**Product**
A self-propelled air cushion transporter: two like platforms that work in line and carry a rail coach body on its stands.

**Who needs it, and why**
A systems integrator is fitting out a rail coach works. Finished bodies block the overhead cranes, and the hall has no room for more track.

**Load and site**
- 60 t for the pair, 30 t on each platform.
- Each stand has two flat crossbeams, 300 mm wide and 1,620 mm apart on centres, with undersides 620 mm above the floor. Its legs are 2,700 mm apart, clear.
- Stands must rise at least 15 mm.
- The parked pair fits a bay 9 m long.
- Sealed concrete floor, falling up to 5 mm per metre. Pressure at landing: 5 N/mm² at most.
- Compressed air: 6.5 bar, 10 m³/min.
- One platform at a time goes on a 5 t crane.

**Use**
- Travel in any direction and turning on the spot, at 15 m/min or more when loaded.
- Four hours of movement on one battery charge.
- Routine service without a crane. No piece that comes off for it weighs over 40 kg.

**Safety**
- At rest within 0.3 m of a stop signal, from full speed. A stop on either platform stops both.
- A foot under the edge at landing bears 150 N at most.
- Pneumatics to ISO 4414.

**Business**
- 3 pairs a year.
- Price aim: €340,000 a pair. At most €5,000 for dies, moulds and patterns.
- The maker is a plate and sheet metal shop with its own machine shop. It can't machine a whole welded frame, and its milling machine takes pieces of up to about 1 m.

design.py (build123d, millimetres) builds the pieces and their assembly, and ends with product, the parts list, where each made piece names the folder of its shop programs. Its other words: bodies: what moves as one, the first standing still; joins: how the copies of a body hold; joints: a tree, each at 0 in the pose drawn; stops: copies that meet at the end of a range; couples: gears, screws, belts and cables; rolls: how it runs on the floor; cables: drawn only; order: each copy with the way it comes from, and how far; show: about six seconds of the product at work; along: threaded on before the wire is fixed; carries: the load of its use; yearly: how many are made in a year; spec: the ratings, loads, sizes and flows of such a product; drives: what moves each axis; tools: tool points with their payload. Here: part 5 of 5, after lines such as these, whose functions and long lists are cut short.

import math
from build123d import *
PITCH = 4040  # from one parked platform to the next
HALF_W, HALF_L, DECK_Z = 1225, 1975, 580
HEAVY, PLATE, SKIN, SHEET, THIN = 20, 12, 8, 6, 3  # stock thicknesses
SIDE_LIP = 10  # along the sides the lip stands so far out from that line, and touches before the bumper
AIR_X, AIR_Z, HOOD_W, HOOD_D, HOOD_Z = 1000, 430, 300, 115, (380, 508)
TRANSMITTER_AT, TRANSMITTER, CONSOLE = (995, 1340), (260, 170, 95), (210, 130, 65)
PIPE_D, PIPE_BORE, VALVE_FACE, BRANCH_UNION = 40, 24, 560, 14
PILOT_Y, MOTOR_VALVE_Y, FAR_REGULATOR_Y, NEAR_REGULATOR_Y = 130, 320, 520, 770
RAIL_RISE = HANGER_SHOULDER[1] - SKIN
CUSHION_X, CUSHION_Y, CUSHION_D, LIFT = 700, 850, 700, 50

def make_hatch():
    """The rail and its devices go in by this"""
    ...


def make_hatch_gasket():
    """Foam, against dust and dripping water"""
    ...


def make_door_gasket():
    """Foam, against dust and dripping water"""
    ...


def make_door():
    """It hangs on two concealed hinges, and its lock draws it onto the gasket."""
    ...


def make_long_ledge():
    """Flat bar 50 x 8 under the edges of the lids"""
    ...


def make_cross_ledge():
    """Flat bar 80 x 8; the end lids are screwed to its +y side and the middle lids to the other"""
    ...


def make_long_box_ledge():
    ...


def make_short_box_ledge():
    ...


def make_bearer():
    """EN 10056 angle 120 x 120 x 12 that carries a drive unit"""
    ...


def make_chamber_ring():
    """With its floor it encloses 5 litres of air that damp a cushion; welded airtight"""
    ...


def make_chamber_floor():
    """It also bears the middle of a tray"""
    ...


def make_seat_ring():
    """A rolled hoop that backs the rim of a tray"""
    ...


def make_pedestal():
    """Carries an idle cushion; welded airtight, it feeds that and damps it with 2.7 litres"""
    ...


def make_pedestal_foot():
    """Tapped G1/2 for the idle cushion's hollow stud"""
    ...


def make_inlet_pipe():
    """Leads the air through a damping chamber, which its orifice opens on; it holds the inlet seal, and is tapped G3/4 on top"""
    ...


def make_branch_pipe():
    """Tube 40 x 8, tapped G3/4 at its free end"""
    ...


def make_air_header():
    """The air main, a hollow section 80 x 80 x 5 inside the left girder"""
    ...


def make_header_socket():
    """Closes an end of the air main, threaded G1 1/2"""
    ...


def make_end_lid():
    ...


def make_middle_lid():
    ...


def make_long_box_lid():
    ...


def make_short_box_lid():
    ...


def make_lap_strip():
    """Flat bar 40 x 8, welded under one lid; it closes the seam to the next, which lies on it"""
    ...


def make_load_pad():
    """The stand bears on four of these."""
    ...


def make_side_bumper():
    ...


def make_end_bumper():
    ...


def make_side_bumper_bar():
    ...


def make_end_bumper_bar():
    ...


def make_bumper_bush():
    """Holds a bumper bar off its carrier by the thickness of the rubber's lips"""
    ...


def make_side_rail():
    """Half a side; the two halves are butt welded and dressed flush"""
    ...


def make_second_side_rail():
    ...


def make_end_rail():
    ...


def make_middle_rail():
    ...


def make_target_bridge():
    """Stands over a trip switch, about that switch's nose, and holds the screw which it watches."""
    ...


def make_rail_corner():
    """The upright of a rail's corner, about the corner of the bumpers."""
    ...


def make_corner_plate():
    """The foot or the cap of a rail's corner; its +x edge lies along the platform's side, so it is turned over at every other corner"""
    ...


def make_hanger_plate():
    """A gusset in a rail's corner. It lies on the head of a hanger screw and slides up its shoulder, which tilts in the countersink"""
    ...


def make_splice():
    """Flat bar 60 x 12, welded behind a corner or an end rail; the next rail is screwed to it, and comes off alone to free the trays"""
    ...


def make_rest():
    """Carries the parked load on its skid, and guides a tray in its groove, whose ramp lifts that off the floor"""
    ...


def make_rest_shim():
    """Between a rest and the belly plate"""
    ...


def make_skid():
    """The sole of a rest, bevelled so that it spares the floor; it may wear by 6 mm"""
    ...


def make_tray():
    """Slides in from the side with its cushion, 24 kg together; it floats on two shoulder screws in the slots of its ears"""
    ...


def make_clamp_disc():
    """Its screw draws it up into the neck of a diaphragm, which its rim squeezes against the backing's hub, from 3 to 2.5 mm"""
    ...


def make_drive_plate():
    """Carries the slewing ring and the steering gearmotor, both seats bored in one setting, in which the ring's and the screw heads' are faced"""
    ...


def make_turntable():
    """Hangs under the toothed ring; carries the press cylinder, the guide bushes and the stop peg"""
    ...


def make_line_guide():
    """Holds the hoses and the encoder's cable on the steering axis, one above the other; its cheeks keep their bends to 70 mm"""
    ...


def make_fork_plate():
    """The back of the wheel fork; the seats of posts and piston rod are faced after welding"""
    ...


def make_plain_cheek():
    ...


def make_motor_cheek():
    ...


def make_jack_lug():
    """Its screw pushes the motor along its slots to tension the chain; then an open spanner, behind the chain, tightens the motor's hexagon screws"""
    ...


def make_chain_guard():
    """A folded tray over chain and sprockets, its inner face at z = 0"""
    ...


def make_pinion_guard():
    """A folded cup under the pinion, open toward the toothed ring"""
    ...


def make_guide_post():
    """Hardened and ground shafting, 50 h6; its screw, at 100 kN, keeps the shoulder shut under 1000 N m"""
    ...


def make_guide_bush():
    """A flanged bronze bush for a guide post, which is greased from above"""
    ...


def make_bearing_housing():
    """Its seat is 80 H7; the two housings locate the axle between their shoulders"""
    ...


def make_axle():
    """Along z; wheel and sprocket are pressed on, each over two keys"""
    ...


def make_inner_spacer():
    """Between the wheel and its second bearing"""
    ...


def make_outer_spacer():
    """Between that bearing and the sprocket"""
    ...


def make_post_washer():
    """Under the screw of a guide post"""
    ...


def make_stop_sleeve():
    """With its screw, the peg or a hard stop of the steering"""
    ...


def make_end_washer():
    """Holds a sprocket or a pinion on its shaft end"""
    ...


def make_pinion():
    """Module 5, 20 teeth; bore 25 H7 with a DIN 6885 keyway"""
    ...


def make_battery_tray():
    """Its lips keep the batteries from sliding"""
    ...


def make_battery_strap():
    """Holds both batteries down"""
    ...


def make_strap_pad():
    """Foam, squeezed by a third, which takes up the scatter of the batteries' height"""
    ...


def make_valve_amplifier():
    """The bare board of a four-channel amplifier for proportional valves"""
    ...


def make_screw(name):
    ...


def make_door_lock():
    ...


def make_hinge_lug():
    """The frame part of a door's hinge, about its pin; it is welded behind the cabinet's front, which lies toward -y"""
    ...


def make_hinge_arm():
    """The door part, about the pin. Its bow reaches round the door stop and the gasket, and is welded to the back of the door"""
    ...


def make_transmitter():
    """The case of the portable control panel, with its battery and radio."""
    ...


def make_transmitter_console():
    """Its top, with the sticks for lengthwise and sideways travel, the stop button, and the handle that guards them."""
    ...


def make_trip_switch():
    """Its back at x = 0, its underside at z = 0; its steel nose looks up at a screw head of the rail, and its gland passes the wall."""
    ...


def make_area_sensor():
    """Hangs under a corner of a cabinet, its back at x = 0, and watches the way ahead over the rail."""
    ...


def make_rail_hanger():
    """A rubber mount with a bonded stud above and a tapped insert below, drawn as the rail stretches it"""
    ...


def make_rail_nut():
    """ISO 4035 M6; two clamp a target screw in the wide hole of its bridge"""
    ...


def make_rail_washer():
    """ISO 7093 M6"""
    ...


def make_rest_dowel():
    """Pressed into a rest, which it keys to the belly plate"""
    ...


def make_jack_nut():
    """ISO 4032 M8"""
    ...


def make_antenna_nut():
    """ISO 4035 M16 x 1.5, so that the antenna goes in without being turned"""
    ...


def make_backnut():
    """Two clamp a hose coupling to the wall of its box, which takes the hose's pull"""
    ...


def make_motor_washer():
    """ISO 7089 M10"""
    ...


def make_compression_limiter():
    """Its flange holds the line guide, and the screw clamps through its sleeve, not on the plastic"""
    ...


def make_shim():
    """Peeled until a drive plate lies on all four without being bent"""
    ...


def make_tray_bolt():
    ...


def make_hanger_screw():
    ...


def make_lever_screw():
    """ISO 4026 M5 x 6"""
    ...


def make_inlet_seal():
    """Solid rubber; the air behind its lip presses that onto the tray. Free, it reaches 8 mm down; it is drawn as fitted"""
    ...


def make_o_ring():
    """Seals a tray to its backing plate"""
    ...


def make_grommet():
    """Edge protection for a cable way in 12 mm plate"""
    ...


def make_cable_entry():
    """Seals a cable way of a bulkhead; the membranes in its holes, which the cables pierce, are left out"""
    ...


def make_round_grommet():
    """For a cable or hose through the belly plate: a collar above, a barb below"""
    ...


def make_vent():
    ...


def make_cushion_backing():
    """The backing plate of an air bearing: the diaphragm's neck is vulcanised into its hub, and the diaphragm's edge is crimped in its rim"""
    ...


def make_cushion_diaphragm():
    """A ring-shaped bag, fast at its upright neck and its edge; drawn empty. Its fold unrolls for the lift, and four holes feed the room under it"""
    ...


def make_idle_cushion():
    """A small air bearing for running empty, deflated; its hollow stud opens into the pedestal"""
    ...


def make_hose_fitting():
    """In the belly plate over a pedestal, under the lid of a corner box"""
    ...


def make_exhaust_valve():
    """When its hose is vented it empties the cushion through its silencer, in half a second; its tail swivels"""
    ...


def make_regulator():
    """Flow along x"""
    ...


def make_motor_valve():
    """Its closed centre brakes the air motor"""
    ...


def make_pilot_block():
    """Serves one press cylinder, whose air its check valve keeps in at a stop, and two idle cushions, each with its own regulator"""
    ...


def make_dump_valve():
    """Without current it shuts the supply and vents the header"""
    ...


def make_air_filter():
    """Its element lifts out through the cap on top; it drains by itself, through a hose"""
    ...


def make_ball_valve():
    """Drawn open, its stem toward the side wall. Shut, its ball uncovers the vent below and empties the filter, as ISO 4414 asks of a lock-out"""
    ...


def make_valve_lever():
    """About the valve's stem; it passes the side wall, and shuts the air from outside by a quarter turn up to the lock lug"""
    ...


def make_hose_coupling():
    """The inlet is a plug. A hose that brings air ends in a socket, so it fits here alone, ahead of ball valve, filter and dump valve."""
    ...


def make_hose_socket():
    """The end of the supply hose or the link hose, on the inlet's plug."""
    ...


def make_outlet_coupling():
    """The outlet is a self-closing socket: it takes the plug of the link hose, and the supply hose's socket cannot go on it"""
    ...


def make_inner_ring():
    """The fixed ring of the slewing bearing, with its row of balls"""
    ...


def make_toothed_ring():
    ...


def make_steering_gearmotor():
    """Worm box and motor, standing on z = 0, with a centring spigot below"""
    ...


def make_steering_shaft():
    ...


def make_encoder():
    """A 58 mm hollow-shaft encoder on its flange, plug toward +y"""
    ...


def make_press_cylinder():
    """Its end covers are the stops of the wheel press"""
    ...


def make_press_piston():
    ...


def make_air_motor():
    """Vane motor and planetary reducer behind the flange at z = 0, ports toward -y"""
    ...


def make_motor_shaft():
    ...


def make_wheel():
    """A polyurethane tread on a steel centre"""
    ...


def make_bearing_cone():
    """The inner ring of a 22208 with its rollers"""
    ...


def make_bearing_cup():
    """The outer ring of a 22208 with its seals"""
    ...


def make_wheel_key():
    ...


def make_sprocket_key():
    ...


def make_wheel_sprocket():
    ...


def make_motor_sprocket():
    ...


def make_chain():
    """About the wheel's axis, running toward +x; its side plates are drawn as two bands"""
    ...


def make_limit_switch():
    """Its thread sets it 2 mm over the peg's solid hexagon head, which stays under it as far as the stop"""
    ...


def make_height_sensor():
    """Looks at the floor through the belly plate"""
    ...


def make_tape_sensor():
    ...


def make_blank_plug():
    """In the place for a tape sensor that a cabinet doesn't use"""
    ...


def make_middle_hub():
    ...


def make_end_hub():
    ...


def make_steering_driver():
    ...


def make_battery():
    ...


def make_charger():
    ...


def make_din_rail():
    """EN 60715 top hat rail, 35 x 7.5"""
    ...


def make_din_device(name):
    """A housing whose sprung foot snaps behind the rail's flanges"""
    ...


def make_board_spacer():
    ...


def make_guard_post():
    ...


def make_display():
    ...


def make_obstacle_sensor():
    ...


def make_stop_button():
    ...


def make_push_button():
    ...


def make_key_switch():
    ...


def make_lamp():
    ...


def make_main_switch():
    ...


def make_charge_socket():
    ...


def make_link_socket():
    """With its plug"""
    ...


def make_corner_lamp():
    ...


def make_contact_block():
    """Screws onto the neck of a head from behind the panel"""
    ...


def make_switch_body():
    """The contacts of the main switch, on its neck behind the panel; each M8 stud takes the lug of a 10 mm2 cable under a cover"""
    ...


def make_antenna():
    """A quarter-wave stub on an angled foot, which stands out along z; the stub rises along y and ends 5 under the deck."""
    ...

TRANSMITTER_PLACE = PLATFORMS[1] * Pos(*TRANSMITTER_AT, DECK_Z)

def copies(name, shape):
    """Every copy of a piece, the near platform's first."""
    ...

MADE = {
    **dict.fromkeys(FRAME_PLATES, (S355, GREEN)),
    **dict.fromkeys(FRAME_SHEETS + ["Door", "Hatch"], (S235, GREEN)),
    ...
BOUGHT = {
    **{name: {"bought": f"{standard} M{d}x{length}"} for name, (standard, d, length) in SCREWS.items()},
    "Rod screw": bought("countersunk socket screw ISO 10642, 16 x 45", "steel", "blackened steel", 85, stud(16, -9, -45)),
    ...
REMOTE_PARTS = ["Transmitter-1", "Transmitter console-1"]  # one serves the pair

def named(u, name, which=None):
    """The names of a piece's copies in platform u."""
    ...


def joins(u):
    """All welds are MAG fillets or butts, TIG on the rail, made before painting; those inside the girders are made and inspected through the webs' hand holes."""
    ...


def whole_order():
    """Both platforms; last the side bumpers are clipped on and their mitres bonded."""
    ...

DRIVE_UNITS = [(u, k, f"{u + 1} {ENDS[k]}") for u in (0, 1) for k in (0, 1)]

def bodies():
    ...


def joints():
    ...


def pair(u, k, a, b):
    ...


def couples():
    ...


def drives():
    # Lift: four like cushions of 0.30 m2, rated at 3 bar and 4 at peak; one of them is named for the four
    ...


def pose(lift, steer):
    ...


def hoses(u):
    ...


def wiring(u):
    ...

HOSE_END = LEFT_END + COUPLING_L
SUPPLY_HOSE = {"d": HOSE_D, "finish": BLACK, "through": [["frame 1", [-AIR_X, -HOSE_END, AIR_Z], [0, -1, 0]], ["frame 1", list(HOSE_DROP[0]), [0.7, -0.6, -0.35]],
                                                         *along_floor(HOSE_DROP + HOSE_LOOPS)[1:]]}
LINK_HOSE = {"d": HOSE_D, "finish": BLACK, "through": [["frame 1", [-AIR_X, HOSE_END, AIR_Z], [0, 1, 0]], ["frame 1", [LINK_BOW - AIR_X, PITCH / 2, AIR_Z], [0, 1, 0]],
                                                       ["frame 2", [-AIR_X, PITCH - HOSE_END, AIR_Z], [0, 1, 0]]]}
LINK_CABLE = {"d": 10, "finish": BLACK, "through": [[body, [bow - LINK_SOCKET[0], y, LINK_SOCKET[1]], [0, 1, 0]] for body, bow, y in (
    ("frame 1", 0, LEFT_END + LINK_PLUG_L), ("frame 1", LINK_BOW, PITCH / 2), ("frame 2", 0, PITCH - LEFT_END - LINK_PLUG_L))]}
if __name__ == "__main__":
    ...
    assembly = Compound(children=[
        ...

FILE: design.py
        *copies("Long ledge", make_long_ledge()),  # Long ledge
        *copies("Cross ledge", make_cross_ledge()),  # Cross ledge
        *copies("Long box ledge", make_long_box_ledge()),  # Long box ledge
        *copies("Short box ledge", make_short_box_ledge()),  # Short box ledge
        *copies("Bearer", make_bearer()),  # Bearer
        *copies("Chamber ring", make_chamber_ring()),  # Chamber ring
        *copies("Chamber floor", make_chamber_floor()),  # Chamber floor
        *copies("Seat ring", make_seat_ring()),  # Seat ring
        *copies("Inlet pipe", make_inlet_pipe()),  # Inlet pipe
        *copies("Pedestal", make_pedestal()),  # Pedestal
        *copies("Pedestal foot", make_pedestal_foot()),  # Pedestal foot
        *copies("Air header", make_air_header()),  # Air header
        *copies("Header socket", make_header_socket()),  # Header socket
        *copies("Branch pipe", make_branch_pipe()),  # Branch pipe
        *copies("End lid", make_end_lid()),  # End lid
        *copies("Middle lid", make_middle_lid()),  # Middle lid
        *copies("Long box lid", make_long_box_lid()),  # Long box lid
        *copies("Short box lid", make_short_box_lid()),  # Short box lid
        *copies("Lap strip", make_lap_strip()),  # Lap strip
        *copies("Hatch gasket", make_hatch_gasket()),  # Hatch gasket
        *copies("Hatch", make_hatch()),  # Hatch
        *copies("Load pad", make_load_pad()),  # Load pad
        *copies("Door gasket", make_door_gasket()),  # Door gasket
        *copies("Door", make_door()),  # Door
        *copies("Hinge lug", make_hinge_lug()),  # Hinge lug
        *copies("Hinge arm", make_hinge_arm()),  # Hinge arm
        *copies("Door lock", make_door_lock()),  # Door lock
        *copies("Vent", make_vent()),  # Vent
        *copies("Side bumper bar", make_side_bumper_bar()),  # Side bumper bar
        *copies("End bumper bar", make_end_bumper_bar()),  # End bumper bar
        *copies("Side bumper", make_side_bumper()),  # Side bumper
        *copies("End bumper", make_end_bumper()),  # End bumper
        *copies("Rail hanger", make_rail_hanger()),  # Rail hanger
        *copies("Side rail", make_side_rail()),  # Side rail
        *copies("Second side rail", make_second_side_rail()),  # Second side rail
        *copies("End rail", make_end_rail()),  # End rail
        *copies("Middle rail", make_middle_rail()),  # Middle rail
        *copies("Rail corner", make_rail_corner()),  # Rail corner
        *copies("Corner plate", make_corner_plate()),  # Corner plate
        *copies("Hanger plate", make_hanger_plate()),  # Hanger plate
        *copies("Splice", make_splice()),  # Splice
        *copies("Target bridge", make_target_bridge()),  # Target bridge
        *copies("Rest", make_rest()),  # Rest

        *copies("Rest shim", make_rest_shim()),  # Rest shim
        *copies("Rest dowel", make_rest_dowel()),  # Rest dowel
        *copies("Skid", make_skid()),  # Skid
        *copies("Tray", make_tray()),  # Tray
        *copies("Cushion backing", make_cushion_backing()),  # Cushion backing
        *copies("Cushion diaphragm", make_cushion_diaphragm()),  # Cushion diaphragm
        *copies("Clamp disc", make_clamp_disc()),  # Clamp disc
        *copies("Inlet seal", make_inlet_seal()),  # Inlet seal
        *copies("O-ring", make_o_ring()),  # O-ring
        *copies("Exhaust valve", make_exhaust_valve()),  # Exhaust valve
        *copies("Hose fitting", make_hose_fitting()),  # Hose fitting
        *copies("Idle cushion", make_idle_cushion()),  # Idle cushion
        *copies("Regulator", make_regulator()),  # Regulator
        *copies("Motor valve", make_motor_valve()),  # Motor valve
        *copies("Pilot block", make_pilot_block()),  # Pilot block
        *copies("Dump valve", make_dump_valve()),  # Dump valve
        *copies("Air filter", make_air_filter()),  # Air filter
        *copies("Ball valve", make_ball_valve()),  # Ball valve
        *copies("Valve lever", make_valve_lever()),  # Valve lever
        *copies("Hose coupling", make_hose_coupling()),  # Hose coupling
        *copies("Hose socket", make_hose_socket()),  # Hose socket
        *copies("Outlet coupling", make_outlet_coupling()),  # Outlet coupling
        *copies("Backnut", make_backnut()),  # Backnut
        *copies("Drive plate", make_drive_plate()),  # Drive plate
        *copies("Shim", make_shim()),  # Shim
        *copies("Inner ring", make_inner_ring()),  # Inner ring
        *copies("Toothed ring", make_toothed_ring()),  # Toothed ring
        *copies("Steering gearmotor", make_steering_gearmotor()),  # Steering gearmotor
        *copies("Steering shaft", make_steering_shaft()),  # Steering shaft
        *copies("Pinion", make_pinion()),  # Pinion
        *copies("Pinion guard", make_pinion_guard()),  # Pinion guard
        *copies("Steering encoder", make_encoder()),  # Steering encoder
        *copies("Limit switch", make_limit_switch()),  # Limit switch
        *copies("Steering driver", make_steering_driver()),  # Steering driver
        *copies("End hub", make_end_hub()),  # End hub
        *copies("Stop sleeve", make_stop_sleeve()),  # Stop sleeve
        *copies("Turntable", make_turntable()),  # Turntable
        *copies("Guide bush", make_guide_bush()),  # Guide bush
        *copies("Press cylinder", make_press_cylinder()),  # Press cylinder
        *copies("Press piston", make_press_piston()),  # Press piston
        *copies("Line guide", make_line_guide()),  # Line guide
        *copies("Fork plate", make_fork_plate()),  # Fork plate
        *copies("Motor cheek", make_motor_cheek()),  # Motor cheek
        *copies("Plain cheek", make_plain_cheek()),  # Plain cheek
        *copies("Jack lug", make_jack_lug()),  # Jack lug
        *copies("Guide post", make_guide_post()),  # Guide post
        *copies("Post washer", make_post_washer()),  # Post washer
        *copies("Bearing housing", make_bearing_housing()),  # Bearing housing
        *copies("Bearing cup", make_bearing_cup()),  # Bearing cup
        *copies("Bearing cone", make_bearing_cone()),  # Bearing cone
        *copies("Axle", make_axle()),  # Axle
        *copies("Wheel", make_wheel()),  # Wheel
        *copies("Wheel key", make_wheel_key()),  # Wheel key
        *copies("Sprocket key", make_sprocket_key()),  # Sprocket key
        *copies("Inner spacer", make_inner_spacer()),  # Inner spacer
        *copies("Outer spacer", make_outer_spacer()),  # Outer spacer
        *copies("Wheel sprocket", make_wheel_sprocket()),  # Wheel sprocket
        *copies("Air motor", make_air_motor()),  # Air motor
        *copies("Motor shaft", make_motor_shaft()),  # Motor shaft
        *copies("Motor sprocket", make_motor_sprocket()),  # Motor sprocket
        *copies("Wheel encoder", make_encoder()),  # Wheel encoder
        *copies("Chain", make_chain()),  # Chain
        *copies("Guard post", make_guard_post()),  # Guard post
        *copies("Chain guard", make_chain_guard()),  # Chain guard
        *copies("End washer", make_end_washer()),  # End washer
        *copies("Battery", make_battery()),  # Battery
        *copies("Battery tray", make_battery_tray()),  # Battery tray
        *copies("Battery strap", make_battery_strap()),  # Battery strap
        *copies("Strap pad", make_strap_pad()),  # Strap pad
        *copies("Middle hub", make_middle_hub()),  # Middle hub
        *copies("Charger", make_charger()),  # Charger
        *copies("DIN rail", make_din_rail()),  # DIN rail
        *copies("Fuse terminals", make_din_device("Fuse terminals")),  # Fuse terminals
        *copies("Branch fuses", make_din_device("Branch fuses")),  # Branch fuses
        *copies("Safety relay", make_din_device("Safety relay")),  # Safety relay
        *copies("Input module", make_din_device("Input module")),  # Input module
        *copies("Speed monitor", make_din_device("Speed monitor")),  # Speed monitor
        *copies("Contactor", make_din_device("Contactor")),  # Contactor
        *copies("Controller", make_din_device("Controller")),  # Controller
        *copies("Radio modem", make_din_device("Radio modem")),  # Radio modem
        *copies("Signal terminals", make_din_device("Signal terminals")),  # Signal terminals
        *copies("Board spacer", make_board_spacer()),  # Board spacer
        *copies("Valve amplifier", make_valve_amplifier()),  # Valve amplifier
        *copies("Height sensor", make_height_sensor()),  # Height sensor
        *copies("Trip switch", make_trip_switch()),  # Trip switch
        *copies("Area sensor", make_area_sensor()),  # Area sensor
        *copies("Tape sensor", make_tape_sensor()),  # Tape sensor
        *copies("Blank plug", make_blank_plug()),  # Blank plug
        *copies("Obstacle sensor", make_obstacle_sensor()),  # Obstacle sensor
        *copies("Side lamp", make_lamp()),  # Side lamp
        *copies("Corner lamp", make_corner_lamp()),  # Corner lamp
        *copies("Display", make_display()),  # Display
        *copies("Stop button", make_stop_button()),  # Stop button
        *copies("Push button", make_push_button()),  # Push button
        *copies("Key switch", make_key_switch()),  # Key switch
        *copies("Ready lamp", make_lamp()),  # Ready lamp
        *copies("Main switch", make_main_switch()),  # Main switch
        *copies("Switch body", make_switch_body()),  # Switch body
        *copies("Charge socket", make_charge_socket()),  # Charge socket
        *copies("Link socket", make_link_socket()),  # Link socket
        *copies("Antenna", make_antenna()),  # Antenna
        *copies("Antenna nut", make_antenna_nut()),  # Antenna nut
        *copies("Contact block", make_contact_block()),  # Contact block
        *copies("Grommet", make_grommet()),  # Grommet
        *copies("Cable entry", make_cable_entry()),  # Cable entry
        *copies("Round grommet", make_round_grommet()),  # Round grommet
        *copies("Lid screw", make_screw("Lid screw")),  # Lid screw
        *copies("Pad screw", make_screw("Pad screw")),  # Pad screw
        *copies("Bumper bush", make_bumper_bush()),  # Bumper bush
        *copies("Bumper screw", make_screw("Bumper screw")),  # Bumper screw
        *copies("Mount screw", make_screw("Mount screw")),  # Mount screw
        *copies("Rail screw", make_screw("Rail screw")),  # Rail screw
        *copies("Rail nut", make_rail_nut()),  # Rail nut
        *copies("Rail washer", make_rail_washer()),  # Rail washer
        *copies("Splice screw", make_screw("Splice screw")),  # Splice screw
        *copies("Hanger screw", make_hanger_screw()),  # Hanger screw
        *copies("Hatch screw", make_screw("Hatch screw")),  # Hatch screw
        *copies("Lever screw", make_lever_screw()),  # Lever screw
        *copies("Rest screw", make_screw("Rest screw")),  # Rest screw
        *copies("Skid screw", make_screw("Skid screw")),  # Skid screw
        *copies("Tray bolt", make_tray_bolt()),  # Tray bolt
        *copies("Cushion screw", make_screw("Cushion screw")),  # Cushion screw
        *copies("Disc screw", make_screw("Disc screw")),  # Disc screw
        *copies("Drive screw", make_screw("Drive screw")),  # Drive screw
        *copies("Ring screw", make_screw("Ring screw")),  # Ring screw
        *copies("Cylinder screw", make_screw("Cylinder screw")),  # Cylinder screw
        *copies("Compression limiter", make_compression_limiter()),  # Compression limiter
        *copies("Guide screw", make_screw("Guide screw")),  # Guide screw
        *copies("Rod screw", make_screw("Rod screw")),  # Rod screw
        *copies("Post screw", make_screw("Post screw")),  # Post screw
        *copies("Cover screw", make_screw("Cover screw")),  # Cover screw
        *copies("Bush screw", make_screw("Bush screw")),  # Bush screw
        *copies("Housing screw", make_screw("Housing screw")),  # Housing screw
        *copies("Motor screw", make_screw("Motor screw")),  # Motor screw
        *copies("Motor washer", make_motor_washer()),  # Motor washer
        *copies("Jack screw", make_screw("Jack screw")),  # Jack screw
        *copies("Jack nut", make_jack_nut()),  # Jack nut
        *copies("Gearmotor screw", make_screw("Gearmotor screw")),  # Gearmotor screw
        *copies("Guard screw", make_screw("Guard screw")),  # Guard screw
        *copies("Peg screw", make_screw("Peg screw")),  # Peg screw
        *copies("Shaft screw", make_screw("Shaft screw")),  # Shaft screw
        *copies("Encoder screw", make_screw("Encoder screw")),  # Encoder screw
        *copies("Box screw", make_screw("Box screw")),  # Box screw
        *copies("Hub screw", make_screw("Hub screw")),  # Hub screw
        *copies("Front screw", make_screw("Front screw")),  # Front screw
        *copies("Cabinet screw", make_screw("Cabinet screw")),  # Cabinet screw
        *copies("Strap screw", make_screw("Strap screw")),  # Strap screw
        *copies("Board screw", make_screw("Board screw")),  # Board screw
        TRANSMITTER_PLACE * make_transmitter(),  # Transmitter-1
        TRANSMITTER_PLACE * Pos(0, 0, TRANSMITTER[2]) * make_transmitter_console(),  # Transmitter console-1
    ])

product = {
    "name": "Air cushion transporter for rail car bodies, a pair of platforms for 60 t",
    "yearly": 3,
    "pieces": {**{name: {"folder": name.lower().replace(" ", "_"), "material": material, "finish": finish} for name, (material, finish) in MADE.items()}, **BOUGHT},
    "bodies": bodies(),
    "joins": joins(0) + joins(1) + [[REMOTE_PARTS[0], *named(1, "Long box lid"), "rests"]],
    "joints": joints(),
    "stops": [{"joint": f"rail {u + 1}", "at": at, "between": pair(u, 0, "Hanger plate", other)}
              for u in (0, 1) for at, other in ((0, "Hanger screw"), (RAIL_RISE, "Rail hanger"))],
    "couples": couples(),
    "drives": drives(),
    "rolls": {"along": [0, -1, 0], "wheels": [[f"wheel {tag}", *named(u, "Wheel", [k])] for u, k, tag in DRIVE_UNITS]},
    "tools": [{"on": named(u, "Middle lid", [1])[0], "at": [0, u * PITCH, DECK_Z + PLATE], "payload_kg": 30000} for u in (0, 1)],
    "carries": [{"on": named(u, "Load pad"), "newtons": 294000} for u in (0, 1)],
    "order": whole_order(),
    # Supply rails of one platform:
    #   air, 6.5 bar, 10 m3/min: floor hose (link hose for the second platform) > inlet plug > ball valve > filter > dump valve > header >
    #     outlet socket, which no supply hose fits.
    #   24 V, 50 A at most: two 12 V 100 Ah batteries with 60 A fuses > main switch > fuse terminals; the charger feeds the batteries; all 10 mm2.
    #   24 V switched, 45 A in 10 mm2: fuse terminals > contactor > branch fuses. From these, 25 A to each steering driver, which takes
    #     20 A at most in 2 x 4 mm2 and a 30 A plug, and 6 A to each valve amplifier, which takes 2.5 A in 2 x 0.75 mm2.
    #   0 V, in 10 mm2: their second cores > the links of the branch fuses > fuse terminals > the batteries' minus.
    #   24 V control, 5 A: fuse terminals > controller, safety relay and radio modem, and from these the sensors, lamps and on-off valves.
    # Loads and sensors:
    #   steering motor, 11 A, 20 A peak: its steering driver, which also reads the steering encoder and both limit switches, and talks to
    #     the controller over the bus cable.
    #   air motor: two hoses from its motor valve; press cylinder and idle cushions: hoses from the pilot block; cushion: its regulator.
    #   wheel encoder: its own cable to the speed monitor, which passes the speed on to the controller.
    #   middle hub: two regulators, a motor valve, a pilot block and two height sensors.
    #   end hub: obstacle sensors with their lamps, area sensors, trip switches, and the far tape sensor or the dump valve; each channel
    #     has its own core in the trunk.
    #   The trunk of each hub ends on the signal terminals. From there the two regulator coils and the two motor valve coils of each half,
    #     0.63 A each, go to the four channels of a valve amplifier; pilot blocks, height and tape sensors and lamps go to the controller;
    #     trip switches, area and obstacle sensors go to the input module; the dump valve and the choice of field come from the safety relay.
    #   display, two buttons, lamp and near tape sensor: the controller; key switch and reset button: the input module; antenna: the radio modem.
    # One stop chain for the pair, in two channels. Safety relay, input module and speed monitor make one safety controller of 48 inputs.
    #   Its base takes 12 of 16: two stop buttons, two link sockets and the remote control's stop contacts, two each, and the feedback of
    #   contactor and dump valve. The module takes 27 of 32: twelve sensors and the key switch, two each, and the reset button.
    #   The link cable joins the two platforms; the plug at a free end is bridged, and a pulled plug is a stop. Any stop drops contactor
    #   and dump valve on both. The amplifiers go dead: the motor valves spring to their closed centre and brake, while the check valves
    #   keep the wheels pressed; the regulators fall to 0, the exhaust valves empty the cushions, and the platforms land on their skids.
    #   The key switch picks one of three speeds, and the speed monitor stops the pair if a wheel exceeds it or an encoder fails.
    #   Each stop is reckoned with no braking for the 0.6 s from the signal to the landing:
    #     20 m/min: the area and obstacle sensors look 0.6 m ahead, and it stands in 0.23 m.
    #     2 m/min, to go under a stand: they look 0.1 m ahead, and it stands in 20 mm.
    #     0.3 m/min, to line up between a stand's legs: the obstacle sensors at the sides are muted. The lip touches 10 mm before the bumper there,
    #       and it stands 6.5 mm later, or 12.5 in the middle of a side, where the rail bends; that presses the bumper by 2.5 of its 13, and the rail has 20 of travel.
    #   The trip switches and the area sensors, which guard the cabinets, are never muted.
    "cables": [SUPPLY_HOSE, LINK_HOSE, LINK_CABLE, *hoses(0), *hoses(1), *wiring(0), *wiring(1)],
    "show": [{"move": pose(LIFT, 0), "seconds": 1}, {"move": {"roll": 1500}, "seconds": 1.5}, {"move": pose(LIFT, 90), "seconds": 1},
             {"move": pose(LIFT, -15), "seconds": 0.8}, {"move": pose(LIFT, 0), "seconds": 0.3}, {"move": {"roll": 0}, "seconds": 1.5},
             {"move": pose(0, 0), "seconds": 1}],
    "spec": {"grams": 8000000, "size": [PITCH + 2 * HALF_L, 2 * (HALF_W + SIDE_LIP), None], "volts": 24,
             "flows": [{"of": "air", "bar": 6.5, "in": [-AIR_X, 20 - HOSE_END, AIR_Z], "out": [105 - VALVE_FACE, -NEAR_REGULATOR_Y, AIR_Z], "bore": 16}]},
}
